I visited a plastics moulder that makes pool fittings and wants its first complete product: a corded robot that cleans the floor of above-ground pools. Its customers now push a brush by hand. It expects to sell 20,000 a year in the middle of the market, so cost matters, but a robot that comes back leaking costs more.

- **Pool:** round or oval, up to 60 m² and 2 m deep, with a soft liner, folds, a floor drain and slopes to 10°. The robot must reach the whole floor from the rim, turn back at the wall without help and stay upright there. The owner wants to adjust its path by hand to suit the pool.
- **Dirt:** leaves, and sand down to 0.2 mm. It should hold 3 litres, or 1 kg of wet leaves, keep them in when lifted, and open without tools.
- **Lifting out:** people haul it out by its cable, full of water. Allow 160 N. Ten litres should run out within 15 s.
- **Size and mass:** at most 450 mm long and 380 mm wide, to pass between ladder feet. At most 5.5 kg dry, without the cable.
- **Supply:** it must run from the isolated 24 V DC, 150 W poolside unit that they already sell. This has the on key, limits the current to 6.3 A, and signals the chosen cycle by short breaks at switch-on.
- **Safety:** IP68 at 2 m. The 8.6 mm child's finger of IEC 61032 must not reach a moving blade, even with the robot open for emptying.
- **Environment:** chlorinated water, sun, and sand in everything.

They have moulding presses, a good tool room and some light machining. They don't wind motors or cut gears. Seasonal staff do the assembly at benches, with hand tools and simple jigs.

**Design reasoning**

**What the pool asks for**

A round pool of 60 m² is 8.7 m across, so the far edge of a floor 2 m down lies 9 m from the rim. A 12 m cable leaves slack for turning.

Two states set the loads. Hauled out, a 4.5 kg robot with ten litres of water weighs 142 N, inside the 160 N asked for. On the floor it weighs very little. I aim for about 10 N on the wheels, and a 10° slope then takes only 10 × sin 10° = 1.7 N.

**Push with water, not with the wheels**

Driven wheels are the obvious choice. But 10 N on a wet liner, at a friction of about 0.5, gives only 5 N of pull. They also need a second motor, gears and more wet shaft seals.

The cleaning pump can do the work instead. I estimate 16.5 m³/h, or 4.6 kg/s. Through a 48 mm outlet less its vanes, about 1,560 mm², that leaves at 2.9 m/s and pushes with about 13 N, whatever the grip. The four 120 mm wheels can then run free on plain bushes.

**One shaft, two outlets**

To come back, the robot needs a jet at each end. A single upright pump with a diverter would stand on the filter: 115 mm to the top of the tray's ribs, 134 for the motor unit, 16 for a propeller and at least 48 to turn the flow. That is 313 mm, and top-heavy.

I lay the motor along the robot at 165 mm, with a propeller on each end. The roof then stays at about 220 mm. Reversing the motor changes ends, and a hinged flap shuts the idle outlet.

Fixed to the shaft, the idle propeller would churn behind its flap. If it took as much as the working one, the shaft would need 0.39 N m. Each propeller therefore sits on a roller freewheel and is driven only when it blows outward.

**What the motor must give**

One propeller takes about 0.17 N m, and seals and the idle freewheel 0.05. That makes 0.22 N m at 2,750 rpm. The bought 24 V motor kit is rated at 0.32 N m, and the supply's 6.3 A caps it at 0.38. At work it draws about 3.7 A, or 89 W of the 150 W.

Two 608 bearings carry the shaft. A wave washer preloads them with 60 N, three times the propeller's estimated thrust of 19 N.

**Keeping two metres of water out**

The motor and its reversing board share a housing of glass-filled PBT. A moulded bore has draft and can't centre a bearing cap closely, so it is bored to 63 mm after moulding. It is bored from both ends: each bore centres a cap, with 0.04 mm of play, and the stator is bonded into one of them. Water flowing past the wall carries off the motor's heat.

Each cap has a radial O-ring, a 2 mm cord in a 1.55 mm gap (22% squeeze), and two lip seals with grease between them. The lips run on a hardened, ground shaft of 420 stainless steel. The cable's end and its cores are potted in epoxy.

**Dirt in, fingers out**

Two slots, each 20 × 126 mm, stand 16 mm above the floor. At full flow the water enters them at 0.9 m/s. Their flaps are acetal, which sinks, so they fall shut and keep the dirt in. A strip brush between them reaches the floor, and two rollers, 10 mm above it, carry the belly over drains and folds.

The dirt stays under a flat 180 micron mesh, with about 5 litres of room before fittings. If the mesh chokes, I allow 7 kPa across it. Each cross rib then carries 0.007 × 44 = 0.31 N/mm. Over 246 mm that bends a 24 mm deep rib to about 12 MPa, under half of polypropylene's yield of about 30.

A cage with gaps of 7.2 mm at most guards each propeller's intake while the top is off. The guard in each outlet has gaps of 7.5 mm at most.

**Staying down, and curving**

The sealed motor unit sinks, but it sits high. Two foam blocks under the roof (0.56 litres, 5.5 N of lift) and two stainless bars on the floor (0.47 kg) put the buoyancy above the mass. At a wall I estimate 1.3 N m of righting moment with some air still trapped, against 1.2 from the jet. Vents let the air out.

A straight jet would send the robot back along its own track. Each nozzle therefore turns 40° either way by hand and is clamped by a thumb screw. Four vanes bend the jet 20° off the nozzle's axis. At full lock the side push is 13 × sin 20° × sin 40° = 2.9 N. The axle beneath carries about 4 N and grips a wet liner with about 2 N, so it slides round.

**Opened by hand, hung by its cable**

The shell presses down on the base until a hook on each side catches. The side panels that carry these hooks overhang the wheels. Moulded in one with the shell, they would lock its core, so they are separate pieces.

In a haul, a ferrule crimped on the cable bears on the end of the screwed-in gland. The pull passes through the housing's neck and presses its four towers against the shell, so their screws are not pulled. Each panel then lifts up to 80 N. The hook's face slopes by 1 in 4, so this load draws it inward by 20 N.

Under the base, rubber strips are sucked shut at work and pushed open by the water's weight in air.

**Moulds and materials**

At 20,000 a year nearly every plastic piece is worth a mould. Shell, panels, base and nozzles are ASA for the sun. Wheels, tray and floats are polypropylene. Walls are about 2.5 mm, with 1.5° of draft on the large faces. Axles and ballast are cut from 316 stainless bar. Motor kit, bearings, seals, freewheels, gland and plug are bought. The shaft's hardening and grinding must be bought too.

**Cable**

Two 1 mm² cores and an aramid cord run in a foamed jacket. It weighs 58 g/m and displaces 64, so it floats. The cores lose about 1.6 V at 3.7 A. Two floats hold the first stretch off the robot.

**Assembly and service**

The base gets its drains, ballast, inlets, rollers and brush from above and below, then axles and wheels. The motor unit is closed and tested with air on the bench. The shell takes its panels and outlets, then the motor unit from below, the foam, the gland and the nozzles. The tray is laid in and the top pressed on. For service, a screwdriver lifts the hub caps, and a hex key then frees the wheels.

**Check against the brief**

- **Size:** met. It is under 410 mm long while an outlet flap swings open, at any nozzle setting, and 340 mm over the hub caps with their play, against 450 and 380.
- **Mass:** met by estimate, at 4.5 kg of 5.5 without the cable.
- **Reach:** met for a round pool, with 12 m of cable for 9, if the other 3 m reach the supply. The moulder must say where that stands. On a long oval the cable must enter at the middle of a long side.
- **Supply:** met at work, with 3.7 A of 6.3. Behind a choked mesh the current nears the motor's rating, and the thermal cut-outs must cover that, since a 6.3 A fuse doesn't blow at the supply's limit. A run with a blocked mesh must prove them, and a bench test that the timer reads the cycle signal.
- **Dirt:** volume (5 litres less fittings, for 3) and mesh size (0.18 mm, for 0.2) are met, and it opens without tools. Holding dirt when lifted is to be tested.
- **Finger probe:** met by the gaps, 7.5 mm against 8.6, to be confirmed with the probe.
- **160 N haul:** not shown yet. The stresses in hooks, tabs and neck must be worked out, then tested.
- **Draining:** I estimate 12 s for ten litres; to be tested.
- **IP68, slopes, folds, floor coverage, and wear by sand, sun and chlorine:** to be tested.
- **At the wall:** a timer on the board reverses the pump, so the robot turns back unaided. Staying upright is to be tested. The margin is under a tenth, so trapped air matters. If it tips, the bars must become heavier, and the tyres' grip be worked out again.
- **Path adjustment:** met by estimate on a wet liner. Above a friction of about 0.75 the tyres no longer slide, and the robot only creeps round; such liners need a harder tyre.
- **Cost:** not costed. Parts and moulds must be priced before tooling starts.

Two points stay open. The potted cable can't be replaced at the robot, so the moulder must say whether a new motor unit will do as the repair. Hardened 420 steel suits the seals, but resists chlorinated water less well than 316, so the shaft should be passivated and its wet ends need a long soak test. If they pit, it must become 316 with a hard coating.

design.py (build123d, millimetres) builds the pieces and their assembly, and ends with product, the parts list, where each made piece names the folder of its shop programs. Its other words: bodies: what moves as one, the first standing still; joins: how the copies of a body hold; joints: a tree, each at 0 in the pose drawn; flexible: thin and springy; stops: copies that meet at the end of a range; rolls: how it runs on the floor; cables: drawn only; order: each copy with the way it comes from, and how far; show: about six seconds of the product at work; along: threaded on before the wire is fixed; in_place: wound, tied or threaded where it sits; limbs: a latch, tab or flap that bends as part of its piece; yearly: how many are made in a year; spec: the ratings, loads, sizes and flows of such a product; drives: what moves each axis; tools: tool points with their payload. Part 1 of 3:

FILE: design.py
"""Corded, jet-driven floor cleaner for above-ground pools."""

import math
from functools import cache

from build123d import *


WALL = 2.5
DRAFT = 1.5
LEAN = math.tan(math.radians(DRAFT))
PIN_DRAFT = 0.6  # on core pins, bores and what fits them
PIN_LEAN = math.tan(math.radians(PIN_DRAFT))
SCREW_D, SCREW_HOLE, SCREW_PILOT, SCREW_BOSS = 2.9, 3.3, 2.3, 6.6  # thread-forming screws 2.9
PILOT_MOUTH = SCREW_PILOT / 2 + 6 * PIN_LEAN

# Wheels
WHEEL_D, WHEEL_W, WHEELBASE = 120, 30, 280
WHEEL_Y = 135  # inner face of the wheels
AXLE_Z = WHEEL_D / 2
DISC_R, DISC_CROWN, WHEEL_WALL = 54, 3.3, 2.4
WHEEL_FLANGE, TYRE_STRETCH = 2, 1.4  # stop for the tyre, and its bore's undersize
WHEEL_RIBS = 8
FINS, FIN_FLOOR = 4, 29.4
FIN = [(26, 44), (26, 18), (20.5, -7), (36, -1.5), (50.5, 11)]  # rim, back, tip, belly, rim
SCALLOPS, SCALLOP_W, SCALLOP_L, SCALLOP_DEPTH = 14, 16, 12, 2
HUB_CAP_R, HUB_FLOOR, HUB_BEAD_Z = 14, 24, 26.5
HUB_BEAD, HUB_LUGS, HUB_LUG_W, PRY_NOTCH = 0.5, 3, 6, 4
HUB_CUP_R, HUB_CAP_H = HUB_CAP_R + HUB_BEAD + 0.1, WHEEL_W + DISC_CROWN + 1.2 - HUB_FLOOR
BUSH_D, BUSH_FLANGE, BUSH_PLAY, BUSH_BARB_Z = 14, 1.5, 0.2, 22.4
AXLE_D, AXLE_HOLE, AXLE_L = 10, 10.25, 319
AXLE_THREAD, AXLE_PITCH, AXLE_THREAD_L, AXLE_DRILL_L = 4, 0.7, 11, 14  # M4
WASHER_D, WASHER_T = 16, 1.2

# Shell
RIM_Z, HALF_L, END_R = 82, 190, 505
HALF_W = 130
DOME_Z, DOME_DROP, DOME_FULLNESS = 194, 6.5, 2.7
HUMP_Z, HUMP_FOOT, HUMP_FULLNESS = 218, 125, 4
HUMP_DROP, HUMP_DROP_AT = 12.4, 100
HUMP_HALF_W, HUMP_TAPER = 65, 6
HUMP_EDGE, HUMP_BLEND = 8, 6
SCOOP_HALF_W, SCOOP_Z, SCOOP_FALL = 38, 136, 8  # room under the nozzle
GLAND_Z, GLAND_SEAT_R, GLAND_THREAD, GLAND_PITCH, GLAND_THREAD_L = 220, 16.5, 16, 1.5, 8  # M16 x 1.5
CROWN_Z = GLAND_Z - 0.5  # the motor housing's neck stands proud of the shell, so that the gland seals on it
VENT_X, VENT_Y, VENT_D = 127, 120, 3
TOP_VENT_Y = 26  # behind the gland, empties the spine of air so that the robot sinks
PANEL_VENT_Z = 183  # through the side wall, lets the air behind a side panel into the shell
TRAY_STOPS = (-85, 0, 85)

# Trim under water: the foam lifts the centre of buoyancy above the centre of mass, and the bars keep the wheels down
# against the jet and the lift of the cable's floats, also when the robot stands at a wall
FOAM_L, FOAM_W, FOAM_Y, FOAM_Z = 236, 36, 84, 150
FOAM_POST_X, FOAM_POST_R, FOAM_POST_Z = 60, 4.5, 166
FOAM_GROOVE_R, FOAM_GROOVE_Z = 10, 192
BALLAST_W, BALLAST_T, BALLAST_L, BALLAST_HOLE = 20, 12, 125, 7
BALLAST_X, BALLAST_SCREW_Y = (0, 132), 45  # the second bar balances the motor, which lies off centre

# Side panels, measured in the shell's leaning side wall
PANEL_DEPTH, PANEL_EDGE = 11, 5
PANEL_HALF_L, PANEL_TOP = 169, 185.5
ARCH = [(66, RIM_Z), (107, 126.5), (172, 146)]  # wheel arch: foot, middle, beyond the wing's tip
TONGUE = [(43, RIM_Z), (31, 59)]  # root, tip
DISH_HALF_L, DISH_HALF_H, DISH_Z, DISH_DEPTH = 46, 29, 87, 3.5
TAB_X, TAB_Z, TAB_W, TAB_T, TAB_SCREW_Y = (-100, -35, 35, 100), 160, 12, 1.8, 119.5  # tabs through the shell's wall, screwed from below
HOOK_HALF_L, HOOK_BITE, HOOK_SLOPE, HOOK_PLAY, HOOK_RIBS, HOOK_RAMP = 20, 2.4, 0.25, 0.4, 5, 12
PANEL_GATE = (8, 1.6)  # land for the gate at the top of the seam
LATCH_ROOT_Z, LATCH_SWING = 130, 4

# Base
BASE_Z, BASE_TOP, BASE_INSET = 28, 90, 2.9
BASE_END_R, BASE_EDGE = 36, 4
LEDGE_Z = RIM_Z - WALL
CATCH_Z = LEDGE_Z - 0.7  # lower edge of the ledge where a hook catches
ROLLER_D, ROLLER_Z, ROLLER_Y = 40, 30, 87
ROLLER_W, ROLLER_PIN_D, ROLLER_PIN_L = 20, 4, 36
CARRIER_L, CARRIER_W = 220, 56
CARRIER_SCREWS = [(x, y) for x in (-16, 16) for y in (-60, 60)]
BRUSH_L, BRUSH_BACK, BRUSH_T, BRUSH_Z = 116, 6, 3, 0
INLET_X, INLET_W, INLET_L = 80, 20, 126
INLET_LIP_Z, INLET_SEAT_Z, INLET_TOP = 16, 42, 52
INLET_SCREW_Y, INLET_HINGE, INLET_STRAP, INLET_SWING = 71, 17, 50, 70
INLET_PIN_D, INLET_PIN_L, INLET_EYE = 3, 16, 5
DRAIN_X, DRAIN_W, DRAIN_L, DRAIN_STEM, DRAIN_STEMS = 46, 32, 184, 5, 5  # empties 10 litres in about 12 s
DRAIN_WINDOW, DRAIN_PITCH, DRAIN_ROWS = (9, 14), (17, 18), 10
FLOOR_RIB_X, FLOOR_RIB_Y, FLOOR_RIB_H = 120, 113, 7

# Filter tray
TRAY_BORDER, MESH_T, TRAY_RIB_T, TRAY_RIB_H = 15, 0.5, 2.6, 24
TRAY_RIBS_X, TRAY_RIBS_Y = [44 * (k - 3.5) for k in range(8)], (-60, 0, 60)
TRAY_TOP = BASE_TOP + WALL + 0.1
TRAY_SKIRT, TRAY_GUIDE_H, TRAY_GUIDE_X, TRAY_GUIDE_TURN = 5, 13, 140, 11

# Outlets and nozzles, along the jet axis from the seat on the shell
JET_X, JET_Z, JET_RISE = 130, 170.5, 25
COLLAR_R, COLLAR_L = 30, 16
SPIGOT_R, SPIGOT_BORE, SPIGOT_L, OUTLET_FLANGE_R, OUTLET_FLANGE_T = 26.5, 24, 13.5, 29, 2
GUARD_BARS, GUARD_RINGS, GUARD_DEPTH, SLOT_PAD_R, KEY_R = 6, (8, 16), 17, 22.4, 28.6  # no opening passes the 8.6 child finger of IEC 61032
MOUTH_AT, MOUTH_DROP, MOUTH_TILT = 29, 5.5, 5
MOUTH_R = 27
MOUTH_BORE = 24
# Vanes in the throat turn the jet off the collar's axis. At full lock it pushes the axle under it aside with 3 N,
# and that axle, loaded with 4 N, grips a wet liner with about 2
VANES, VANE_PITCH, VANE_T, VANE_L, VANE_TILT = 4, 8, 1.4, 13, 20
FLAP_HINGE = (1.3, 29.2)  # ahead of the mouth, above its centre
FLAP_KNUCKLE, FLAP_LUG, FLAP_PIN_D, FLAP_PIN_L, FLAP_SWING = 2.3, 10, 2, 30, 80
KNOB_AT, KNOB_D, KNOB_H = 9.3, 18, 8
KNOB_THREAD, KNOB_L, INSERT_L, SLOT_R, STEER = 4, 8, 5, 24.8, 40  # M4
KNOB_BOSS = SLOT_R + KNOB_L - 0.6  # the head seats 0.6 after the tip has met the spigot, so a strong hand cannot crush it

# Pump, along its shaft from the middle of the robot
PUMP_Z = 165
HOUSING_HALF_L, HOUSING_R, HOUSING_BORE, BORING = 64, 34.5, 31.5, 0.25  # 63 H7 for the stator and both caps, and the stock for boring
STATOR_R, STATOR_FLAT, STATOR_FROM, STATOR_TO, BRUSHES_TO = HOUSING_BORE - 0.05, 26, -56, 13, 25
ARMATURE_R, ARMATURE_L, ARMATURE_X = 20, 55, -22
TAG_R, TAG_END = 20.8, 21
BULKHEAD_X, SHAFT_GUARD_R, SHAFT_GUARD_END, WIRE_R = 28, 6, 56, 26.3
CAP_SCREW_R, CAP_SCREWS, CAP_BOSS_L, CAP_FLANGE, CAP_RIM_R = 42, 6, 14, 3, 38
CAP_PILOT, CAP_SEAT, PILOT_PLAY, CAP_HUB = 7, 7.5, 0.04, 5
O_RING_BORE, O_RING_CORD, O_RING_GROOVE, O_RING_W, O_RING_X = 59, 2, 1.55, 2.7, -4
BEARING_D, BEARING_W, BEARING_SEAT, WAVE_H = 22, 7, 4, 1.6  # 608 bearings
SEAL_SEAT, SEAL_W, SEALS = 6, 7, 2  # shaft seals 8 x 22 x 7, in tandem with grease between them
MOUNTS = [(x, y) for x in (-24, 24) for y in (-43.5, 43.5)]
MOUNT_Z, NECK_R, NECK_BORE, NECK_FLOOR, NECK_THREAD_L, NECK_DRILL_L = 190, 11.5, 6.9, 199.5, 10.5, 13
NECK_RING_CORD, NECK_RING_R, NECK_RING_GROOVE = 1.5, 10.1, 1.15  # O-ring 16 x 1.5 under the gland
SHAFT_COLLAR, SHAFT_CORE, SHAFT_D, SHAFT_SEAT = 11, 10, 8, 6
SHAFT_TRACK = SHAFT_D - 0.2  # DIN 3760: the bearing passes over the seals' track without touching it
CORE_FIT, JOURNAL_FIT, SEAT_FIT, WAVE_PRESS = 0.025, 0.005, 0.015, 0.4  # oversizes: s6 in the armature, k5 in the bearings, p6 in the freewheels, the wave washer
SHAFT_SHOULDER = HOUSING_HALF_L + BEARING_SEAT - BEARING_W - WAVE_H / 2
SHAFT_X = -WAVE_H / 2
COLLAR_FROM = BRUSHES_TO - SHAFT_X
PROP_X, PROP_L, PROP_FLOAT, SHAFT_END = 92, 16, 0.3, 112
FREEWHEEL_D, FREEWHEEL_RACE, FREEWHEEL_L = 12, 8, 15
SHIM_D, SHIM_T, CLIP_GROOVE, CLIP_GROOVE_W, CLIP_T = 12, 1, 5, 0.75, 0.7  # shim rings DIN 988, E-clip DIN 6799
JOURNAL_END, TRACK_END, CLIP_X = SHAFT_SHOULDER + BEARING_W + 0.5, PROP_X - SHIM_T, PROP_X + PROP_L + PROP_FLOAT + SHIM_T
PROP_R, PROP_HUB, PROP_PITCH, PROP_BLADES, BLADE_SPAN = 28, 9, 72, 5, 58
PROP_BORE = FREEWHEEL_D - 0.05  # the knurled cup bites into it
SHROUD_R, SHROUD_FROM, SHROUD_TO, DUCT_GAP = 29.25, 89, 108, 0.5
CAGE_R, CAGE_BARS, CAGE_BAR = 35.2, 24, 2.2  # finger guard round the intake, with gaps of 7
BOARD_D, BOARD_HOLE, BOARD_T, BOARD_STAND, BOARD_TURN = 59, 16, 1.6, 5, 45
BOARD_X = BULKHEAD_X + WALL + BOARD_STAND
BOARD_SCREWS, BOARD_POST, BOARD_NOTCH_AT, BOARD_NOTCH_R = [(-21, 11), (21, 11)], (9, -18), 28, 4
SUPPLY_SOCKET, MOTOR_SOCKET, SOCKET_PITCH, SOCKET_H = 21, -20, 3.96, 16.5  # JST VH

# Cable
CABLE_D = 9
CORE_D, CORE_PITCH, CORE_BEND, GROMMET_T, JACKET_END, POTTING_TOP, FERRULE_D = 2.1, 3.6, 7, 2.5, 205, 211, 11.6
RELIEF_FROM, RELIEF_R, RELIEF_BEND, RELIEF_TURNS = 31, 39, 62, 8
FLOAT_L, FLOAT_R, FLOAT_END_R, FLOAT_BORE, FLOAT_WALL = 104, 29, 18, 10, 2.4
TIE_W = 4.8
TIE_AT = (FLOAT_L + TIE_W) / 2 + 0.8
TIES = [(-TIE_AT - 9, TIE_AT), (-TIE_AT, TIE_AT)]  # along each float, from its middle
FLOATS = [((203, 78, 174), (71, 42, -61)), ((376, 140, 109), (102, 6, -24))]  # middle, direction
COIL_AT, COIL_R, COIL_LAYERS, COIL_STRANDS, COIL_PITCH, COIL_SPLAY = (347, 72), 110, 6, 3, 11.5, 1.5
PLUG_AT, PLUG_WAY, PLUG_L, PLUG_D = (362, -84, 12), (-4, -3, 0), 74, 24
SLEEVE_AT, SLEEVE_WAY, SLEEVE_L = (425, -23, 21), (-24, -28, -9), 34

# Frames
JET = Pos(JET_X, 0, JET_Z) * Rot(0, -JET_RISE, 0)
MOUTH = Pos(MOUTH_AT, 0, -MOUTH_DROP) * Rot(0, MOUTH_TILT, 0)
SIDE = Pos(0, -HALF_W, RIM_Z) * Rot(90 - DRAFT, 0, 0) * Pos(0, -RIM_Z, 0)
TAB_ROOT = RIM_Z + (TAB_Z + TAB_T / 2 - RIM_Z) * math.hypot(1, LEAN)
TAB_TOP = SIDE * Pos(0, TAB_ROOT + TAB_T / 2, 0) * Rot(-90 - PIN_DRAFT, 0, 0)
PUMP = Pos(0, 0, PUMP_Z)
ENDS = [Rot(0, 0, 0), Rot(0, 0, 180)]


def polar(radius, angle):
    return radius * math.cos(math.radians(angle)), radius * math.sin(math.radians(angle))


def along(point, direction):
    """The place whose z axis points that way."""
    return Location(Plane(point, z_dir=direction))


def polygon(plane, *points):
    with BuildSketch(plane) as sketch:
        Polygon(*points, align=None)
    return sketch.sketch


def disc(plane, radius, at=(0, 0)):
    with BuildSketch(plane) as sketch:
        with Locations(at):
            Circle(radius)
    return sketch.sketch


def oblong(plane, length, width, radius=0, at=(0, 0)):
    with BuildSketch(plane) as sketch:
        with Locations(at):
            RectangleRounded(length, width, radius) if radius else Rectangle(length, width)
    return sketch.sketch


def level(z):
    return Plane.XY.offset(z)


def station(x):
    return Plane.YZ.offset(x)


def arch(plane, half, foot, top, fullness):
    """A full, rounded arch whose flanks lean in by the draft."""
    points = []
    for step in range(19):
        c, s = polar(1, 10 * step)
        reach = (abs(c) ** fullness + abs(s) ** fullness) ** (-1 / fullness)
        rise = (top - foot) * reach * s
        points.append(((half - LEAN * rise) * reach * c, foot + rise))
    with BuildSketch(plane) as sketch:
        with BuildLine():
            Spline(*points, tangents=[(-LEAN, 1), (-LEAN, -1)])
            Line(points[-1], points[0])
        make_face()
    return sketch.sketch


def half_length(y):
    return HALF_L - END_R + math.sqrt(END_R**2 - y**2)


def plan(z, inset, corner=0):
    """The outline of the shell's rim, drawn in by inset."""
    y = HALF_W - inset
    x = HALF_L - END_R + math.sqrt((END_R - inset) ** 2 - y**2)
    with BuildSketch(level(z)) as sketch:
        with BuildLine():
            for s in (1, -1):
                ThreePointArc((s * x, -s * y), (s * (HALF_L - inset), 0), (s * x, s * y))
                Line((s * x, s * y), (-s * x, s * y))
        make_face()
        if corner:
            fillet(sketch.vertices(), corner)
    return sketch.sketch


def turned_by(point, angle):
    c, s = polar(1, angle)
    return point[0] * c - point[1] * s, point[0] * s + point[1] * c


# ---------------------------------------------------------------- shell

def dome(inset, foot):
    """The wide lower body of the shell, between its two flat sides."""
    with BuildPart() as body:
        loft([arch(Plane.XZ.offset(y), half_length(y) + 0.2 - inset, RIM_Z - 6, DOME_Z - DOME_DROP * (y / HALF_W) ** 2 - inset, DOME_FULLNESS) for y in (-134, -67, 0, 67, 134)])
        low, high = (HALF_W - inset - LEAN * (z - RIM_Z) for z in (foot, GLAND_Z))
        extrude(polygon(Plane.YZ, (-low, foot), (low, foot), (high, GLAND_Z), (-high, GLAND_Z)), amount=HALF_L + 10, both=True, mode=Mode.INTERSECT)
    return body.part


def hump(inset, seat, edge):
    """The spine over the pump; its ends are square to the jets."""
    with BuildPart() as body:
        loft([arch(station(x), HUMP_HALF_W - HUMP_TAPER * (x / HUMP_DROP_AT) ** 2 - inset, HUMP_FOOT, HUMP_Z - HUMP_DROP * (x / HUMP_DROP_AT) ** 2 - inset, HUMP_FULLNESS) for x in (-160, -80, 0, 80, 160)])
        for end in ENDS:
            split(bisect_by=Plane(end * JET * station(seat).location), keep=Keep.BOTTOM)
        fillet([e for e in body.edges() if e.geom_type != GeomType.LINE and e.center().Z > JET_Z], edge)
    return body.part


def scoop(grow, seat):
    """The trough in which a nozzle lies."""
    half = SCOOP_HALF_W + grow
    with BuildPart() as body:
        with BuildSketch(Plane(Pos(JET_X + 15, 0, SCOOP_Z - grow) * Rot(0, SCOOP_FALL, 0) * station(-60).location)) as section:
            Polygon((-half + 1, 0), (half - 1, 0), (half + 4, 110), (-half - 4, 110), align=None)
            fillet(section.vertices().sort_by(Axis.Y)[:2], half - 8)
        extrude(amount=130)
        split(bisect_by=Plane(JET * station(seat).location), keep=Keep.TOP)
    return body.part


@cache
def shell_skin():
    with BuildPart() as skin:
        add(dome(0, RIM_Z))
        add(hump(0, 1, HUMP_EDGE))
        fillet(skin.edges(Select.NEW), HUMP_BLEND)
        add([end * scoop(0, 0) for end in ENDS], mode=Mode.SUBTRACT)
        with BuildSketch(Plane.XZ):  # seat of the gland
            with BuildLine():
                flank = RadiusArc((GLAND_SEAT_R, CROWN_Z), (GLAND_SEAT_R + 7, HUMP_Z - 1.8), -12)
                Polyline(flank @ 1, (0, HUMP_Z - 1.8), (0, CROWN_Z), flank @ 0)
            make_face()
        revolve(axis=Axis.Z)
    return skin.part


def roof_fittings():
    """The bosses for one side panel's screws, tied to the wall, and the hollow posts for one foam block"""
    with BuildPart() as fittings:
        for x in TAB_X:
            extrude(disc(level(TAB_Z), SCREW_BOSS / 2 - 0.2, (x, -TAB_SCREW_Y)), amount=DOME_Z - TAB_Z, taper=-PIN_DRAFT)
            extrude(oblong(level(TAB_Z + 3), 1, 6, at=(x, -TAB_SCREW_Y - 5)), amount=DOME_Z - TAB_Z - 4, taper=-PIN_DRAFT)
            extrude(disc(level(TAB_Z), PILOT_MOUTH + 0.03, (x, -TAB_SCREW_Y)), amount=DOME_Z - TAB_Z, taper=PIN_DRAFT, mode=Mode.SUBTRACT)
        split(bisect_by=Plane(TAB_TOP))
        for x in (-FOAM_POST_X, FOAM_POST_X):
            extrude(disc(level(FOAM_POST_Z), FOAM_POST_R, (x, -FOAM_Y)), amount=DOME_Z - FOAM_POST_Z, taper=-PIN_DRAFT)
            extrude(disc(level(FOAM_POST_Z), FOAM_POST_R - 1.1, (x, -FOAM_Y)), amount=DOME_Z - FOAM_POST_Z, taper=PIN_DRAFT, mode=Mode.SUBTRACT)
    return fittings.solids()


@cache
def shell_room():
    """The hollow of the shell, less its bosses and ribs; it reaches below the rim."""
    with BuildPart() as room:
        add(dome(WALL, RIM_Z - 2))
        add([end * scoop(WALL, -WALL - 2) for end in ENDS], mode=Mode.SUBTRACT)
        add(hump(WALL, -WALL, HUMP_EDGE / 2))
        extrude(disc(level(CROWN_Z - WALL), NECK_R + 1), amount=-5, taper=-40)  # leads the motor housing's neck in
        for at in MOUNTS:  # bosses for the motor unit
            extrude(disc(level(MOUNT_Z), SCREW_BOSS / 2 + 0.2, at), amount=26, taper=-PIN_DRAFT, mode=Mode.SUBTRACT)
            extrude(disc(level(MOUNT_Z - 1), 1.47, at), amount=20, taper=PIN_DRAFT)
        for end in ENDS:  # ribs that hold the filter tray down all round against the suction
            for y in TRAY_STOPS:
                extrude(end * oblong(level(TRAY_TOP), 14, 1.3, at=(half_length(y) - 2, y)), amount=40, taper=-PIN_DRAFT, mode=Mode.SUBTRACT)
            for x in TRAY_RIBS_X:
                extrude(end * oblong(level(TRAY_TOP), 1, 8, at=(x, HALF_W - 3)), amount=DOME_Z - TRAY_TOP, taper=-PIN_DRAFT, mode=Mode.SUBTRACT)
        add([end * fitting for end in ENDS for fitting in roof_fittings()], mode=Mode.SUBTRACT)
    return room.part


def outlet_hole(length):
    """The keyed hole for an outlet, cored level through the leaning wall, from its inside outward"""
    radius, (c, s) = SPIGOT_R + 0.2, polar(1, JET_RISE)
    with BuildPart() as hole:
        with BuildSketch(station(JET_X - COLLAR_R)):
            with Locations((0, JET_Z - s * WALL / 2)):
                Ellipse(radius, c * radius + s * WALL / 2)
                with Locations((0, -c * radius)):
                    Rectangle(4.3, 2 * c * (KEY_R + 0.15 - radius) + s * WALL)
        extrude(amount=length)
        split(bisect_by=Plane(JET * station(-WALL).location), keep=Keep.TOP)
    return hole.part


def tab_slots():
    """The slots for a panel's tabs through the near side wall, and the vent of its hollow, all cored level"""
    wall = HALF_W - WALL - LEAN * (TAB_Z - RIM_Z)
    with BuildPart() as slots:
        for x in TAB_X:
            extrude(oblong(Plane.XZ.offset(wall - 0.5), TAB_W + 0.3, TAB_T + 0.2, at=(x, TAB_Z + TAB_T / 2)), amount=3 * WALL)
        extrude(disc(Plane.XZ.offset(wall - WALL), VENT_D / 2, (0, PANEL_VENT_Z)), amount=4 * WALL)
    return slots.part


def shell_vents():
    """The holes that let trapped air out, and the hole for the motor housing's neck."""
    with BuildPart() as holes:
        with BuildSketch(level(JET_Z - 20)):
            with GridLocations(2 * VENT_X, 2 * VENT_Y, 2, 2):
                Circle(VENT_D / 2)
            with Locations((0, TOP_VENT_Y)):
                Circle(VENT_D / 2)
            Circle(NECK_R + 0.3)
        extrude(amount=80)
    return holes.part


@cache
def make_shell():
    with BuildPart() as shell:
        add(shell_skin())
        add(shell_room(), mode=Mode.SUBTRACT)
        add([end * hole for end in ENDS for hole in (outlet_hole(2 * COLLAR_R), tab_slots())], mode=Mode.SUBTRACT)
        add(shell_vents(), mode=Mode.SUBTRACT)
    return shell.part


@cache
def make_foam_block():
    """Closed-cell foam, pushed onto two posts; its buoyancy bears on the roof. A groove across its top lets air pass to the spine's vent"""
    with BuildPart() as foam:
        extrude(oblong(level(FOAM_Z), FOAM_L, FOAM_W, 8, (0, -FOAM_Y)), amount=DOME_Z - FOAM_Z, taper=DRAFT)
        add(dome(WALL + 0.3, RIM_Z), mode=Mode.INTERSECT)
        extrude(disc(Plane.XZ, FOAM_GROOVE_R, (0, FOAM_GROOVE_Z)), amount=HALF_W, mode=Mode.SUBTRACT)
        for x in (-FOAM_POST_X, FOAM_POST_X):
            extrude(disc(level(FOAM_POST_Z - 1), FOAM_POST_R - 0.4, (x, -FOAM_Y)), amount=DOME_Z - FOAM_POST_Z, taper=-PIN_DRAFT, mode=Mode.SUBTRACT)
    return foam.part


def panel_body(inset, foot):
    """The side panel's outer form, which carries the shell's shoulder on. Its y is the height above the floor."""
    depth, radius, straight = PANEL_DEPTH - inset, PANEL_EDGE - inset, PANEL_DEPTH - PANEL_EDGE
    root_half, root_top = half_length(HALF_W - 3) + 0.2, DOME_Z - DOME_DROP + 0.3
    rows = [(foot + (straight - foot) * k / 3, 0) for k in range(3)]
    rows += [(straight + radius * polar(1, a)[1] / polar(1, 78)[1], radius - polar(radius, a)[0]) for a in (0, 26, 52, 78)]
    with BuildPart() as body:
        loft([arch(level(z), root_half + (PANEL_HALF_L - root_half) * z / PANEL_DEPTH - inset - turn, RIM_Z - 6, root_top + (PANEL_TOP - root_top) * z / PANEL_DEPTH - inset - turn, DOME_FULLNESS) for z, turn in rows])
        extrude(oblong(level(foot), 2 * ARCH[1][0], 30, at=(0, RIM_Z - 18)), amount=depth - foot)
    return body.part


def dish(grow):
    """The tool form of the oval thumb dish: a barrel of two crossing radii."""
    across, lengthwise = ((half**2 + DISH_DEPTH**2) / (2 * DISH_DEPTH) for half in (DISH_HALF_H, DISH_HALF_L))
    floor, reach = PANEL_DEPTH - DISH_DEPTH - grow, 1.6 * DISH_HALF_L
    rise = lengthwise - math.sqrt(lengthwise**2 - reach**2)
    with BuildPart() as body:
        with BuildSketch(Plane.XZ.offset(-DISH_Z)):
            with BuildLine():
                ThreePointArc((-reach, floor + rise), (0, floor), (reach, floor + rise))
                Polyline((reach, floor + rise), (reach, floor + 40), (-reach, floor + 40), (-reach, floor + rise))
            make_face()
        section = body.pending_faces[0]
        body.pending_faces.clear()
        swing = Axis((0, DISH_Z, floor + across), (1, 0, 0))
        revolve(section.rotate(swing, -25), swing, 50)
    return body.part


def panel_outline(z):
    """What is left of the panel between the wheel arches, down to the latch tongue."""
    (root_x, root_z), (tip_x, tip_z) = TONGUE
    with BuildSketch(level(z)) as sketch:
        with BuildLine():
            ThreePointArc(*ARCH)
            Polyline(ARCH[2], (ARCH[2][0], GLAND_Z), (0, GLAND_Z))
            Polyline(ARCH[0], (root_x - 2.5, root_z), (tip_x + 1.5, tip_z), (0, tip_z))
            mirror(about=Plane.YZ)
        make_face()
        fillet([v for v in sketch.vertices() if v.Y < RIM_Z + 1 and 1 < abs(v.X) < root_x], 9)
        fillet([v for v in sketch.vertices() if abs(abs(v.X) - ARCH[0][0]) < 0.1], 5)
    return sketch.sketch


@cache
def panel_skin():
    with BuildPart() as skin:
        add(panel_body(0, 0))
        add(dish(0), mode=Mode.SUBTRACT)
        extrude(panel_outline(-2), amount=PANEL_DEPTH + 3, mode=Mode.INTERSECT)
        extrude(oblong(Plane.XY, PANEL_GATE[0] + 1, 2, at=(0, skin.part.bounding_box().max.Y - 0.95)), amount=PANEL_GATE[1] + 0.2, taper=1)
    return skin.part


@cache
def panel_room():
    """The hollow back of a side panel, less the roots of its tabs and their cheeks, which lie on the shell"""
    with BuildPart() as room:
        add(panel_body(WALL, -1))
        add(dish(WALL), mode=Mode.SUBTRACT)
        for x in TAB_X:
            extrude(oblong(Plane.XY, TAB_W, TAB_T, at=(x, TAB_ROOT)), amount=PANEL_DEPTH - 1, taper=-PIN_DRAFT, mode=Mode.SUBTRACT)
            for s in (1, -1):
                extrude(oblong(Plane.XY, 1.3, 16, at=(x + s * TAB_W / 2, TAB_ROOT)), amount=PANEL_DEPTH - 1, taper=-PIN_DRAFT, mode=Mode.SUBTRACT)
    return room.part


def panel_tab(x):
    """A wedge, whose level underside lies in the slot that locates the panel and bears the weight of the base"""
    seat = Plane(SIDE.inverse() * Pos(x, -TAB_SCREW_Y, TAB_Z))
    with BuildPart() as tab:
        extrude(oblong(seat, TAB_W, 20, 3, (0, -5.5)), amount=2 * TAB_T)
        extrude(disc(seat, SCREW_D / 2 + 0.1), amount=2 * TAB_T, mode=Mode.SUBTRACT)
        for face in (Plane.XY, Plane(SIDE.inverse() * TAB_TOP)):
            split(bisect_by=face, keep=Keep.BOTTOM)
    return tab.part


def latch_hook():
    """Its ramps spread the tongue as the shell goes down; its face leans back, so the weight of a full base draws it home"""
    catch, back = CATCH_Z - HOOK_PLAY, PANEL_DEPTH - DISH_DEPTH - 0.6
    foot = catch - 1.3 - (HOOK_BITE + 0.3) / math.tan(math.radians(HOOK_RAMP))
    with BuildPart() as hook:
        extrude(polygon(Plane.YZ, (catch + HOOK_SLOPE * HOOK_BITE, -HOOK_BITE), (catch, 0), (catch, back), (catch - 1.6, back), (catch - 1.3, -HOOK_BITE)), amount=HOOK_HALF_L, both=True)
        for k in range(HOOK_RIBS):
            x = (HOOK_HALF_L - 2) * (2 * k / (HOOK_RIBS - 1) - 1)
            extrude(polygon(station(x), (catch - 0.5, -HOOK_BITE), (catch - 0.5, back + 0.4), (foot - 3, back + 2.1), (foot, 0.3), (catch - 1.3, -HOOK_BITE)), amount=0.8, both=True)
        draft(hook.faces().filter_by(Axis.X), level(0), -1)
    return hook.part


# The side panels are mouldings of their own, since their overhang above the wheels would lock the shell's core
@cache
def make_side_panel():
    with BuildPart() as panel:
        add(panel_skin())
        add(panel_room(), mode=Mode.SUBTRACT)
        add([latch_hook(), *(panel_tab(x) for x in TAB_X)])
    return panel.part


# ---------------------------------------------------------------- base

def tub(inset, top):
    """The base's tray, from its floor up to top."""
    with BuildPart() as body:
        extrude(plan(top, BASE_INSET + inset - LEAN * (top - RIM_Z)), amount=BASE_Z + inset - top, taper=DRAFT)
        fillet(body.faces().sort_by(Axis.Z)[0].edges().filter_by(GeomType.LINE, reverse=True), BASE_END_R - inset)
        sides = body.faces().sort_by(Axis.Y)
        fillet([e for face in (sides[0], sides[-1]) for e in face.edges() if e.center().Z < top - 1], BASE_EDGE - inset)
    return body.part


def well(grow, foot):
    """The pocket in the floor for a roller and its pin."""
    radius = ROLLER_D / 2 + 2 + grow
    with BuildPart() as body:
        extrude(oblong(level(foot), 2 * radius + 1, ROLLER_W + 2 + 2 * grow), amount=ROLLER_Z + radius - foot, taper=1)
        fillet(body.edges().filter_by(Axis.Y).group_by(Axis.Z)[-1], radius - 2)
        extrude(oblong(level(foot), ROLLER_PIN_D + 0.25 + 2 * grow, ROLLER_PIN_L + 0.6 + 2 * grow), amount=ROLLER_Z + ROLLER_PIN_D / 2 + 0.15 + grow - foot, taper=0.4 * grow)
    return body.part


def inlet_slot(z, grow):
    return oblong(level(z), INLET_W + 2 * (WALL + grow), INLET_L + 2 * (WALL + grow), WALL + 1 + grow)


BALLAST_SCREWS = [(x, y) for x in BALLAST_X for y in (-BALLAST_SCREW_Y, BALLAST_SCREW_Y)]
BALLAST_TOP = BASE_Z + WALL + BALLAST_T


@cache
def base_room():
    """The dirt room, less what stands on its floor"""
    floor = BASE_Z + 1
    with BuildPart() as room:
        add(tub(WALL, BASE_TOP + 1))
        for end in ENDS:
            add(end * Pos(0, ROLLER_Y) * well(WALL, floor), mode=Mode.SUBTRACT)
            extrude(end * Pos(INLET_X, 0) * inlet_slot(floor, 2.8), amount=INLET_SEAT_Z - floor, taper=1, mode=Mode.SUBTRACT)
            for y in (-INLET_SCREW_Y, INLET_SCREW_Y):
                extrude(end * disc(level(floor), SCREW_BOSS / 2, (INLET_X, y)), amount=INLET_SEAT_Z - floor, taper=1, mode=Mode.SUBTRACT)
                extrude(end * disc(level(INLET_SEAT_Z + 1), PILOT_MOUTH, (INLET_X, y)), amount=-12.5, taper=PIN_DRAFT)
        for at in CARRIER_SCREWS:
            extrude(disc(level(floor), SCREW_BOSS / 2, at), amount=12.5, taper=1, mode=Mode.SUBTRACT)
        for at in BALLAST_SCREWS:
            extrude(disc(level(floor), SCREW_BOSS / 2, at), amount=BALLAST_TOP - 0.1 - floor, taper=1, mode=Mode.SUBTRACT)
            extrude(disc(level(BALLAST_TOP), PILOT_MOUTH, at), amount=-BALLAST_T + 1, taper=PIN_DRAFT)
        for side in (1, -1):
            extrude(oblong(level(floor), 1.7, 2 * HALF_W - 9, at=(side * FLOOR_RIB_X, 0)), amount=FLOOR_RIB_H + 1.5, taper=1, mode=Mode.SUBTRACT)
            extrude(oblong(level(floor), 2 * FLOOR_RIB_X, 1.7, at=(0, side * FLOOR_RIB_Y)), amount=FLOOR_RIB_H + 1.5, taper=1, mode=Mode.SUBTRACT)
    return room.part


def drain_stems():
    return GridLocations(1, 2 * DRAIN_PITCH[1], 1, DRAIN_STEMS)


@cache
def base_openings():
    """All that is cored from below: wells, inlet slots, drains and pilot holes"""
    with BuildPart() as cores:
        for end in ENDS:
            add(end * Pos(0, ROLLER_Y) * well(0, BASE_Z - 1))
            extrude(end * Pos(INLET_X, 0) * inlet_slot(INLET_SEAT_Z, 0.2), amount=BASE_Z - 1 - INLET_SEAT_Z, taper=-1)
        with BuildSketch(level(BASE_Z - 1)):
            with Locations((-DRAIN_X, 0), (DRAIN_X, 0)):
                with drain_stems():
                    Circle(DRAIN_STEM / 2)
                with GridLocations(*DRAIN_PITCH, 2, DRAIN_ROWS):
                    Rectangle(*DRAIN_WINDOW)
        extrude(amount=WALL + 1)
        for at in CARRIER_SCREWS:
            extrude(disc(level(BASE_Z - 1), PILOT_MOUTH, at), amount=12.5, taper=PIN_DRAFT)
    return cores.part


@cache
def base_skin():
    edge, wall_y, boss_y = HALF_W - 0.1, HALF_W - BASE_INSET - 2, WHEEL_Y - BUSH_FLANGE - 0.3
    with BuildPart() as skin:
        add(tub(0, RIM_Z - 1))
        extrude(plan(LEDGE_Z, 0.1, 2), amount=WALL)  # the ledge: the shell stands on it, the hooks catch under it
        extrude(plan(RIM_Z, BASE_INSET, BASE_EDGE), amount=BASE_TOP - RIM_Z, taper=DRAFT)
        for end in ENDS:
            extrude(end * polygon(Plane.YZ, (edge, CATCH_Z), (edge, RIM_Z - 1), (edge - 4, RIM_Z - 1), (edge - 4, CATCH_Z + 4 * HOOK_SLOPE)), amount=HOOK_HALF_L + 3, both=True)
            for x in (-WHEELBASE / 2, WHEELBASE / 2):
                extrude(end * disc(Plane.XZ.offset(wall_y), AXLE_D / 2 + 3, (x, AXLE_Z)), amount=boss_y - wall_y, taper=2)
    return skin.part


@cache
def make_base():
    with BuildPart() as base:
        add(base_skin())
        add(base_room(), mode=Mode.SUBTRACT)
        add(base_openings(), mode=Mode.SUBTRACT)
        for x in (-WHEELBASE / 2, WHEELBASE / 2):
            extrude(disc(Plane.XZ, AXLE_HOLE / 2, (x, AXLE_Z)), amount=WHEEL_Y, both=True, mode=Mode.SUBTRACT)
    return base.part


@cache
def make_ballast():
    """A length of flat bar, laid over two bosses on the base's floor"""
    with BuildPart() as bar:
        Box(BALLAST_W, BALLAST_L, BALLAST_T)
        with Locations((0, -BALLAST_SCREW_Y), (0, BALLAST_SCREW_Y)):
            Hole(BALLAST_HOLE / 2)
    return bar.part


@cache
def make_roller():
    r, w, bore = ROLLER_D / 2, ROLLER_W, ROLLER_PIN_D / 2 + 0.1
    with BuildPart() as roller:
        with BuildSketch(Plane.XZ) as section:
            Polygon((bore + w * PIN_LEAN, 0), (bore + 2.1, 0), (bore + 2.4, w - WALL), (r - WALL, w - WALL), (r - 2.2, 0), (r, 0), (r - 0.3, w), (bore, w), align=None)
            fillet([v for v in section.vertices() if v.X > r - 1 and v.Y > 1], 3.5)
            fillet([v for v in section.vertices() if abs(v.Y - w + WALL) < 0.1 and v.X < r - 1], 1)
        revolve(axis=Axis.Z)
    return roller.part


@cache
def make_carrier():
    """Keeps the roller pins and the brush in the base; z = 0 lies against the floor"""
    with BuildPart() as carrier:
        extrude(oblong(Plane.XY, CARRIER_W, CARRIER_L, 8), amount=-WALL)
        extrude(oblong(level(-WALL), BRUSH_BACK + 5, BRUSH_L + 5, 2), amount=-BRUSH_BACK + 0.5, taper=1)
        extrude(oblong(level(-BRUSH_BACK), BRUSH_BACK + 0.2, BRUSH_L + 0.4), amount=BRUSH_BACK, taper=-1, mode=Mode.SUBTRACT)
        extrude(oblong(Plane.XY, BRUSH_T + 0.6, BRUSH_L - 1), amount=-10, mode=Mode.SUBTRACT)
        for y in (-ROLLER_Y, ROLLER_Y):
            extrude(oblong(Plane.XY, ROLLER_D + 4, ROLLER_W + 2, 2, (0, y)), amount=-WALL, mode=Mode.SUBTRACT)
        with Locations(*CARRIER_SCREWS):
            Hole(SCREW_HOLE / 2)
    return carrier.part


@cache
def make_brush():
    with BuildPart() as brush:
        extrude(oblong(Plane.XY, BRUSH_BACK, BRUSH_L), amount=-BRUSH_BACK)
        with BuildSketch(level(-BRUSH_BACK)):
            with GridLocations(1, 4, 1, BRUSH_L // 4 - 1):
                Circle(BRUSH_T / 2)
        extrude(amount=BRUSH_Z + BRUSH_BACK - BASE_Z)
    return brush.part


@cache
def make_inlet():
    """A throat with its lips and the eyes for its flap; z = 0 is its seat"""
    low, high, eye_y = INLET_LIP_Z - INLET_SEAT_Z, INLET_TOP - INLET_SEAT_Z, INLET_STRAP + 0.3
    with BuildPart() as inlet:
        extrude(oblong(Plane.XY, 2 * INLET_HINGE + 5, 2 * INLET_SCREW_Y + 9, 4, (2.5, 0)), amount=WALL)
        for reach in (low, high):
            extrude(inlet_slot(0, 0), amount=reach, taper=1)
        for reach in (low, high):
            extrude(oblong(Plane.XY, INLET_W, INLET_L, 1), amount=reach, taper=-1, mode=Mode.SUBTRACT)
        for y in (-eye_y - INLET_EYE / 2, eye_y + INLET_EYE / 2):
            extrude(oblong(level(WALL), 7, INLET_EYE - 0.6, at=(INLET_HINGE, y)), amount=high + 4.5 - WALL, taper=1)
        fillet(inlet.edges().filter_by(Axis.Y).group_by(Axis.Z)[-1], 3)
        extrude(disc(Plane.XZ, INLET_PIN_D / 2 - 0.02, (INLET_HINGE, high + 1)), amount=INLET_L, both=True, mode=Mode.SUBTRACT)
        with Locations((0, -INLET_SCREW_Y), (0, INLET_SCREW_Y)):
            Hole(SCREW_HOLE / 2)
    return inlet.part


@cache
def make_inlet_flap():
    """Its origin is on the hinge; the tails meet the throat when it is wide open"""
    gap = INLET_HINGE - INLET_W / 2 - WALL + 0.1
    toe, heel = (turned_by((-gap, -drop), INLET_SWING) for drop in (1.5, 4))
    with BuildPart() as flap:
        with BuildSketch():
            with Locations((-INLET_HINGE, 0)):
                RectangleRounded(INLET_W + 2 * WALL, INLET_L + 2 * WALL, WALL)
            Rectangle(INLET_HINGE, 2 * INLET_STRAP, align=(Align.MAX, Align.CENTER))
        extrude(amount=1, both=True)
        for y in (INLET_STRAP, 12 - INLET_STRAP):
            with BuildSketch(Plane.XZ.offset(-y)):
                Circle(3.4)
                Polygon((0, 0), (-1.5, -3), toe, heel, (3.4, 0), align=None)
            extrude(amount=12)
        for end in ENDS:
            extrude(end * disc(Plane.XZ.offset(INLET_STRAP - 12), INLET_PIN_D / 2 + 0.1), amount=12, taper=-PIN_DRAFT, mode=Mode.SUBTRACT)
    return flap.part


@cache
def make_drain_flap():
    """A rubber strip under the floor, on barbed stems: suction shuts its wings, the water's weight opens them"""
    half, stem, grip = DRAIN_W / 2, DRAIN_STEM / 2 - 0.05, WALL + MESH_T
    with BuildPart() as barb:
        revolve(polygon(Plane.XZ, (0, 0), (stem, 0), (stem, grip), (stem + 0.7, grip + 0.1), (stem + 0.7, grip + 0.8), (1.5, grip + 4.5), (0, grip + 4.5)), Axis.Z)
    with BuildPart() as flap:
        extrude(polygon(Plane.XZ, (-half, 0), (-half, -1), (-4, -1), (-3, -2), (3, -2), (4, -1), (half, -1), (half, 0)), amount=DRAIN_L / 2, both=True)
        with drain_stems():
            add(barb.part)
    return flap.part


@cache
def make_drain_screen():
    """Keeps the sand in while the water runs out"""
    with BuildPart() as screen:
        with BuildSketch():
            Rectangle(DRAIN_W, DRAIN_L)
            with drain_stems():
                Circle(DRAIN_STEM / 2, mode=Mode.SUBTRACT)
        extrude(amount=MESH_T)
    return screen.part


@cache
def make_filter_mesh():
    with BuildPart() as mesh:
        extrude(plan(0, TRAY_BORDER - 6, 8), amount=MESH_T)
    return mesh.part


def tray_guide():
    """A fin under the tray's skirt that leads it into the base from 2.8 aside; x = 0 is the outline of the shell's rim"""
    skirt, inside = BASE_INSET + WALL + 0.4, TRAY_BORDER - 6.1
    with BuildPart() as guide:
        extrude(oblong(Plane.XY, inside - skirt + 1, 1.6, at=((1 - inside - skirt) / 2, 0)), amount=-TRAY_GUIDE_H, taper=PIN_DRAFT)
        extrude(polygon(Plane.XZ, (-skirt, 0), (-skirt, -TRAY_SKIRT), (0.9 - inside, -TRAY_GUIDE_H), (-inside, -TRAY_GUIDE_H), (-inside, 0)), amount=1, both=True, mode=Mode.INTERSECT)
    return guide.part


@cache
def make_filter_frame():
    """z = 0 lies on the base's rim. The deep cross ribs bear the 7 kPa on a choked mesh, and are the grips"""
    with BuildPart() as frame:
        for x in TRAY_RIBS_X:
            extrude(oblong(level(MESH_T), TRAY_RIB_T, 2 * HALF_W - 17, at=(x, 0)), amount=TRAY_RIB_H, taper=1)
        fillet(frame.edges().filter_by(Axis.X).group_by(Axis.Z)[-1], 12)
        for y in TRAY_RIBS_Y:
            extrude(oblong(level(MESH_T), 2 * half_length(y) - 26, TRAY_RIB_T - 0.4, at=(0, y)), amount=TRAY_RIB_H / 2, taper=1)
        with BuildPart() as border:
            extrude(plan(0, WALL + 0.8, 2), amount=WALL)
            extrude(plan(0, BASE_INSET + WALL + 0.1, 2), amount=-TRAY_SKIRT, taper=3)
            extrude(plan(0, BASE_INSET + 2 * WALL - 0.2, 2), amount=-TRAY_SKIRT, taper=-1, mode=Mode.SUBTRACT)
            extrude(plan(0, TRAY_BORDER, 6), amount=WALL, mode=Mode.SUBTRACT)
        places = [Pos(x, HALF_W) * Rot(0, 0, 90) for x in (-TRAY_GUIDE_X, 0, TRAY_GUIDE_X)]
        places += [Pos(HALF_L - END_R, 0) * Rot(0, 0, turn) * Pos(END_R, 0) for turn in (-TRAY_GUIDE_TURN, TRAY_GUIDE_TURN)]
        add([end * place * tray_guide() for end in ENDS for place in places])
        add(make_filter_mesh(), mode=Mode.SUBTRACT)
    return frame.part


# ---------------------------------------------------------------- wheels

def disc_height(r):
    """The wheel's face is the cap of a sphere."""
    sphere = ((DISC_R - 1.5) ** 2 + DISC_CROWN**2) / (2 * DISC_CROWN)
    return WHEEL_W + DISC_CROWN - sphere + math.sqrt(sphere**2 - r**2)


def fins(z, grow=0):
    with BuildSketch() as fin:
        with BuildLine():
            ThreePointArc(*FIN[:3])
            ThreePointArc(*FIN[2:])
            RadiusArc(FIN[-1], FIN[0], -DISC_R + 3)
        make_face()
        if grow:
            offset(amount=grow)
        else:
            fillet(fin.vertices().sort_by(Axis.Y)[0], 1.2)
    with BuildSketch(level(z)) as pattern:
        with PolarLocations(0, FINS):
            add(fin.sketch)
    return pattern.sketch


@cache
def wheel_room():
    """The hollow back of a wheel and its bore, less its ribs"""
    hub, cup, rim, floor = BUSH_D / 2 + 2.2, HUB_CUP_R + WHEEL_WALL, DISC_R - WHEEL_WALL - 0.1, HUB_FLOOR - WHEEL_WALL
    under = lambda r: (r, disc_height(r) - WHEEL_WALL)
    with BuildPart() as room:
        with BuildSketch(Plane.XZ):
            with BuildLine():
                ThreePointArc(under(cup), under(35), under(rim - 0.2))
                Polyline(under(rim - 0.2), (rim + 0.3, -1), (hub, -1), (hub + 0.4, floor), (cup - 0.2, floor), under(cup))
            make_face()
        revolve(axis=Axis.Z)
        extrude(fins(FIN_FLOOR - 2, 2), amount=6, mode=Mode.SUBTRACT)
        for k in range(WHEEL_RIBS):
            extrude(Rot(0, 0, 360 * k / WHEEL_RIBS) * oblong(level(14), DISC_R - 6, 1.1, at=(DISC_R / 2 + 5, 0)), amount=19, taper=-0.6, mode=Mode.SUBTRACT)
        extrude(disc(level(BUSH_BARB_Z), BUSH_D / 2), amount=-BUSH_BARB_Z - 1, taper=-PIN_DRAFT)
    return room.part


def hub_segments(width, *section):
    """That section, swept round the hub over the width of each lug."""
    angle = math.degrees(width / HUB_CUP_R)
    with BuildPart() as segments:
        for k in range(HUB_LUGS):
            revolve(Rot(0, 0, 360 * k / HUB_LUGS + 22.5 - angle / 2) * polygon(Plane.XZ, *section), Axis.Z, angle)
    return segments.part


def hub_windows():
    """The openings in the hub's floor through which the undersides of the lugs are moulded"""
    floor, crest, inner = HUB_FLOOR - WHEEL_WALL, HUB_BEAD_Z + 0.2 + HUB_BEAD, HUB_CAP_R - 1.7
    return hub_segments(HUB_LUG_W, (inner, floor), (HUB_CUP_R + 0.1, floor), (HUB_CUP_R, HUB_BEAD_Z + 0.2), (HUB_CAP_R + 0.1, crest), (inner + 0.3, crest))


@cache
def wheel_skin():
    cup, edge, over = HUB_CUP_R, DISC_R - 1.5, lambda r: (r, disc_height(r))
    with BuildPart() as skin:
        with BuildSketch(Plane.XZ):
            with BuildLine():
                ThreePointArc(over(cup + 0.7), over(35), over(edge))
                RadiusArc(over(edge), (DISC_R - 0.2, WHEEL_W - 1.4), 1.5)
                Polyline((DISC_R - 0.2, WHEEL_W - 1.4), (DISC_R + 0.2, WHEEL_FLANGE), (DISC_R + 2.5, WHEEL_FLANGE), (DISC_R + 2.5, 0), (0, 0), (0, BUSH_BARB_Z),
                         (BUSH_D / 2 + 0.5, BUSH_BARB_Z), (BUSH_D / 2 + 0.55, HUB_FLOOR), (cup - 0.05, HUB_FLOOR), (cup + 0.1, WHEEL_W + 2.3), over(cup + 0.7))
            make_face()
        revolve(axis=Axis.Z)
        extrude(fins(FIN_FLOOR), amount=5, mode=Mode.SUBTRACT)
        lug = HUB_CAP_R + 0.1  # lugs for the hub cap's bead
        add(hub_segments(HUB_LUG_W, (lug, HUB_FLOOR - 1), (cup + 1, HUB_FLOOR - 1), (cup + 1, HUB_BEAD_Z + 3), (cup + 0.1, HUB_BEAD_Z + 3), (lug, HUB_BEAD_Z + 1.1)))
    return skin.part


@cache
def make_wheel():
    with BuildPart() as wheel:
        add(wheel_skin())
        add([wheel_room(), hub_windows()], mode=Mode.SUBTRACT)
    return wheel.part


@cache
def make_tyre():
    r, bore, middle = WHEEL_D / 2, DISC_R - TYRE_STRETCH, (WHEEL_FLANGE + WHEEL_W) / 2
    with BuildPart() as tyre:
        with BuildSketch(Plane.XZ) as section:  # its bore is stretched onto the wheel
            Polygon((bore + 0.4, WHEEL_FLANGE + 1), (DISC_R + 0.2, WHEEL_FLANGE), (r - 0.3, WHEEL_FLANGE), (r, middle), (r - 0.3, WHEEL_W - 0.5), (bore, WHEEL_W - 0.5), align=None)
            fillet([v for v in section.vertices() if r - 1 < v.X < r - 0.1], 1.5)
        revolve(axis=Axis.Z)
        for row, (edge, way) in enumerate(((WHEEL_FLANGE - 1, 1), (WHEEL_W + 0.5, -1))):
            with BuildSketch(Plane((r - SCALLOP_DEPTH, 0, edge), x_dir=(0, way, 0), z_dir=(1, 0, -way * LEAN)), mode=Mode.PRIVATE) as scallop:
                Trapezoid(SCALLOP_W + 1, SCALLOP_L, 68, align=(Align.CENTER, Align.MIN))
                fillet(scallop.vertices().sort_by(Axis.Y)[-2:], 4)
            extrude([Rot(0, 0, 360 * (k + row / 2) / SCALLOPS) * scallop.sketch.face() for k in range(SCALLOPS)], amount=4, mode=Mode.SUBTRACT)
    return tyre.part


@cache
def make_bush():
    bore, seat, flare = (AXLE_D + BUSH_PLAY) / 2, BUSH_D / 2 + 0.04, BUSH_BARB_Z * PIN_LEAN
    with BuildPart() as bush:
        revolve(polygon(Plane.XZ, (bore + flare + 0.4, -BUSH_FLANGE), (seat + 2, -BUSH_FLANGE), (seat + 2, -0.1), (seat + flare, 0), (seat, BUSH_BARB_Z + 0.25),
                        (seat + 0.3, BUSH_BARB_Z + 0.3), (seat + 0.3, BUSH_BARB_Z + 0.5), (seat - 0.3, HUB_FLOOR), (bore, HUB_FLOOR), (bore + flare + 0.03, 0.4 - BUSH_FLANGE)), Axis.Z)
    return bush.part


def pry_notch():
    with BuildPart() as notch:
        extrude(oblong(level(HUB_CAP_H - 5), PRY_NOTCH, 4, at=(0, -HUB_CAP_R - 0.2)), amount=5, taper=-3)
    return notch.part


@cache
def make_hub_cap():
    """Its bead slopes at 45 degrees behind, so a screwdriver in the notch prises it out"""
    r, top, bead = HUB_CAP_R, HUB_CAP_H, HUB_BEAD_Z - HUB_FLOOR
    with BuildPart() as cap:
        with BuildSketch(Plane.XZ):
            with BuildLine():
                RadiusArc((1.5, top), (r - 0.8, top - 1.5), 60)
                Polyline((r - 0.8, top - 1.5), (r - 0.1, top - 2.2), (r, bead + 0.2 + HUB_BEAD), (r + HUB_BEAD, bead + 0.2), (r + HUB_BEAD, bead), (r, bead - 1.6), (r - 0.3, 0), (r - 1.5, 0), (r - 1.7, top - 3.1))
                RadiusArc((r - 1.7, top - 3.1), (1.5, top - 1.8), -58)
                Polyline((1.5, top - 1.8), (0, top - 1.8), (0, top), (1.5, top))
            make_face()
        revolve(axis=Axis.Z)
        add(pry_notch(), mode=Mode.SUBTRACT)
    return cap.part


@cache
def make_axle():
    with BuildPart() as axle:
        Cylinder(AXLE_D / 2, AXLE_L)
        chamfer(axle.edges().filter_by(GeomType.CIRCLE), 0.5)
        core = (AXLE_THREAD - AXLE_PITCH) / 2
        for s in (1, -1):
            steps = [(0, 0), (AXLE_THREAD / 2, 0), (AXLE_THREAD / 2, AXLE_THREAD_L), (core, AXLE_THREAD_L), (core, AXLE_DRILL_L), (0, AXLE_DRILL_L + 1)]
            revolve(polygon(Plane.XZ, *[(r, s * (AXLE_L / 2 - depth)) for r, depth in steps]), Axis.Z, mode=Mode.SUBTRACT)
    return axle.part

# ---------------------------------------------------------------- outlets

def steering_slot(reach):
    """The slot in the spigot for the thumb screw's tip, out to reach; its ends stop the nozzle."""
    half = KNOB_THREAD / 2
    near, far = (turned_by((half, r), -STEER) for r in (SLOT_R - 3, reach))
    with BuildPart() as slot:
        with BuildSketch(station(KNOB_AT)):
            Polygon(near, far, (far[0], reach + 1), (-far[0], reach + 1), (-far[0], far[1]), (-near[0], near[1]), align=None)
            Circle(SLOT_R, mode=Mode.SUBTRACT)
        extrude(amount=half + 0.15, both=True)
    return slot.part


@cache
def make_outlet():
    """The spigot for a nozzle, put through the shell from inside. Its finger guard straightens the swirl and bears the thumb screw"""
    back = -WALL - OUTLET_FLANGE_T
    with BuildPart() as outlet:
        revolve(polygon(Plane.XY, (back, SPIGOT_BORE - 0.3), (back, OUTLET_FLANGE_R), (-WALL, OUTLET_FLANGE_R), (-WALL, SPIGOT_R + 0.05), (SPIGOT_L - 0.6, SPIGOT_R - 0.25), (SPIGOT_L, SPIGOT_R - 0.8), (SPIGOT_L, SPIGOT_BORE + 0.05)), Axis.X)
        extrude(oblong(station(-WALL), 4, 3, at=(0, 1.5 - KEY_R)), amount=WALL)  # key
        revolve(Rot(30, 0, 0) * polygon(Plane.XY, (back, SLOT_PAD_R), (back, SPIGOT_BORE + 1), (SPIGOT_L - 0.5, SPIGOT_BORE + 1), (SPIGOT_L - 0.5, SLOT_PAD_R + 0.35)), Axis.X, 120)  # pad under the slot
        for ring in GUARD_RINGS:
            revolve(polygon(Plane.XY, (back, ring - 0.75), (back, ring + 0.75), (back + GUARD_DEPTH, ring + 0.5), (back + GUARD_DEPTH, ring - 0.5)), Axis.X)
        for k in range(GUARD_BARS // 2):
            extrude(Rot(90 + 360 * k / GUARD_BARS, 0, 0) * oblong(station(back), 2 * SPIGOT_BORE + 2, 1.6), amount=GUARD_DEPTH, taper=PIN_DRAFT)
        add(steering_slot(COLLAR_R), mode=Mode.SUBTRACT)
    return outlet.part


def nozzle_socket():
    """The collar's bore, which runs on the spigot."""
    with BuildPart() as socket:
        revolve(polygon(Plane.XY, (-1, 0), (-1, SPIGOT_R + 1.7), (0.8, SPIGOT_R + 0.25), (SPIGOT_L + 0.3, SPIGOT_R), (SPIGOT_L + 0.3, 0)), Axis.X)
    return socket.part


def nozzle_throat(grow, start):
    """The elbow from the socket's floor to the mouth, which slants as the vanes do."""
    with BuildPart() as throat:
        loft([disc(station(start), MOUTH_BORE - 0.4 + grow), disc(Plane(MOUTH * station(-grow / 2).location), MOUTH_BORE + grow)], ruled=True)
    return throat.part


def nozzle_passages():
    """The throat less its vanes, as the wedges that open to the socket and those that open to the mouth. Seen along the collar's axis
    no vane hides the next, so two opposed cores form them"""
    start, half, drop = SPIGOT_L + 0.3, VANE_T / 2, VANE_L * math.tan(math.radians(VANE_TILT))
    stop, (low, *vanes, high) = start + VANE_L, (VANE_PITCH * (k - (VANES + 1) / 2) for k in range(VANES + 2))
    foot, head = [(start, -COLLAR_R), (start, low + half)], [(stop, high - drop - half), (stop, COLLAR_R)]
    nose, tail = (start + 0.6, half - 0.2), (stop - 0.6, 0.2 - half - drop)  # where the cores meet on a vane
    undersides = [(x, z + up) for z in vanes for x, up in (tail, (start, -half), (start, 0.1), nose)]
    upper_sides = [(x, z + up) for z in vanes for x, up in (tail, (stop, -0.1 - drop), (stop, half - drop), nose)]
    with BuildPart() as rear:
        extrude(polygon(Plane.XZ, *foot, *undersides, *head, (0, COLLAR_R), (0, -COLLAR_R)), amount=COLLAR_R, both=True)
        extrude(disc(station(start), MOUTH_BORE - 0.6), amount=VANE_L, taper=PIN_DRAFT, mode=Mode.INTERSECT)
        add(nozzle_throat(0, start), mode=Mode.INTERSECT)
    with BuildPart() as front:
        extrude(polygon(Plane.XZ, *foot, *upper_sides, *head, (2 * stop, COLLAR_R), (2 * stop, -COLLAR_R)), amount=COLLAR_R, both=True)
        extrude(disc(station(start), MOUTH_BORE - 0.5, (0, -MOUTH_DROP)), amount=2 * VANE_L, taper=-PIN_DRAFT, mode=Mode.INTERSECT)
        add(nozzle_throat(0, start), mode=Mode.INTERSECT)
    return rear.part, front.part


@cache
def make_nozzle():
    mouth, profile, (ahead, above) = Plane(MOUTH * station(0).location), Plane(MOUTH * Plane.XZ.location), FLAP_HINGE
    with BuildPart() as nozzle:
        add(nozzle_throat(WALL, COLLAR_L - 2))
        with BuildPart() as collar:
            revolve(polygon(Plane.XY, (0.2, 0), (0.2, COLLAR_R), (COLLAR_L + 0.3, COLLAR_R), (COLLAR_L + 2, 0)), Axis.X)
            fillet(collar.edges().filter_by(GeomType.CIRCLE).sort_by(Axis.X)[-1], 1.5)
        revolve(MOUTH * polygon(Plane.XZ, (0, 0), (0, MOUTH_R), (-2.4, MOUTH_R), (-6, 0)), Axis(mouth.origin, mouth.z_dir))
        extrude(disc(level(COLLAR_R - 2), 5, (KNOB_AT, 0)), amount=KNOB_BOSS - COLLAR_R + 2)
        pad = polygon(profile, (-0.1, MOUTH_R - 6), (-0.1, MOUTH_R + 0.2), (-2.3, MOUTH_R + 0.2), (-2.3, MOUTH_R - 6))  # stops the flap
        lug = polygon(profile, (ahead, above + FLAP_KNUCKLE - 0.2), (-3, above + 1.5), (-4, MOUTH_R - 2), (-0.2, MOUTH_R - 2), (-0.2, above - 1))
        for section, width in ((pad, FLAP_PIN_L), (lug, FLAP_LUG - 0.4), (disc(profile, FLAP_KNUCKLE, FLAP_HINGE), FLAP_LUG)):
            extrude(section, amount=width / 2, both=True, taper=1)
        extrude(polygon(Plane.XZ, (KNOB_AT + 3, COLLAR_R - 2.5), (KNOB_AT + 3, KNOB_BOSS - 0.5), (MOUTH_AT - 4, MOUTH_R - 0.5), (MOUTH_AT - 4.5, MOUTH_BORE - 2), (COLLAR_L, MOUTH_BORE)), amount=1.5, both=True)
        for room in (nozzle_socket(), *nozzle_passages()):
            add(room, mode=Mode.SUBTRACT)
        extrude(disc(level(SLOT_R), KNOB_THREAD / 2 + 0.5, (KNOB_AT, 0)), amount=10, mode=Mode.SUBTRACT)
        extrude(disc(profile, FLAP_PIN_D / 2 - 0.02, FLAP_HINGE), amount=FLAP_LUG, both=True, mode=Mode.SUBTRACT)
    return nozzle.part


@cache
def make_jet_flap():
    """Its origin is on the hinge; the knuckles' heels meet the nozzle when it is wide open."""
    ahead, above = FLAP_HINGE
    toe, heel = (turned_by((-back, MOUTH_R + 0.1 - above), -FLAP_SWING) for back in (1.6, 3))
    with BuildPart() as flap:
        with BuildSketch(Plane.XY.offset(-above)):  # a shallow dish with a flat sealing rim
            with BuildLine():
                RadiusArc((3.6 - ahead, 2), (2.4 - ahead, MOUTH_R - 1.2), -280)
                Polyline((2.4 - ahead, MOUTH_R - 1.2), (1.6 - ahead, MOUTH_R), (-ahead, MOUTH_R), (-ahead, MOUTH_BORE - 1))
                RadiusArc((-ahead, MOUTH_BORE - 1), (1.2 - ahead, 2), 195)
                Polyline((1.2 - ahead, 2), (1.2 - ahead, 0), (3.6 - ahead, 0), (3.6 - ahead, 2))
            make_face()
        revolve(axis=Axis((0, 0, -above), (1, 0, 0)))
        Box(4 * FLAP_KNUCKLE, FLAP_LUG + 0.5, 2 * FLAP_KNUCKLE + 1.2, mode=Mode.SUBTRACT)
        for y in (FLAP_PIN_L / 2, -FLAP_LUG / 2 - 0.25):
            with BuildSketch(Plane.XZ.offset(-y)):
                Circle(FLAP_KNUCKLE - 0.15)
                Polygon((0, 0), toe, heel, (0, heel[1] + 0.1), align=None)
                Polygon((-ahead, 0), (-ahead, -8), (1, -8), (1.8, 0), align=None)
                Circle(FLAP_PIN_D / 2 + 0.1, mode=Mode.SUBTRACT)
            extrude(amount=(FLAP_PIN_L - FLAP_LUG) / 2 - 0.25)
    return flap.part
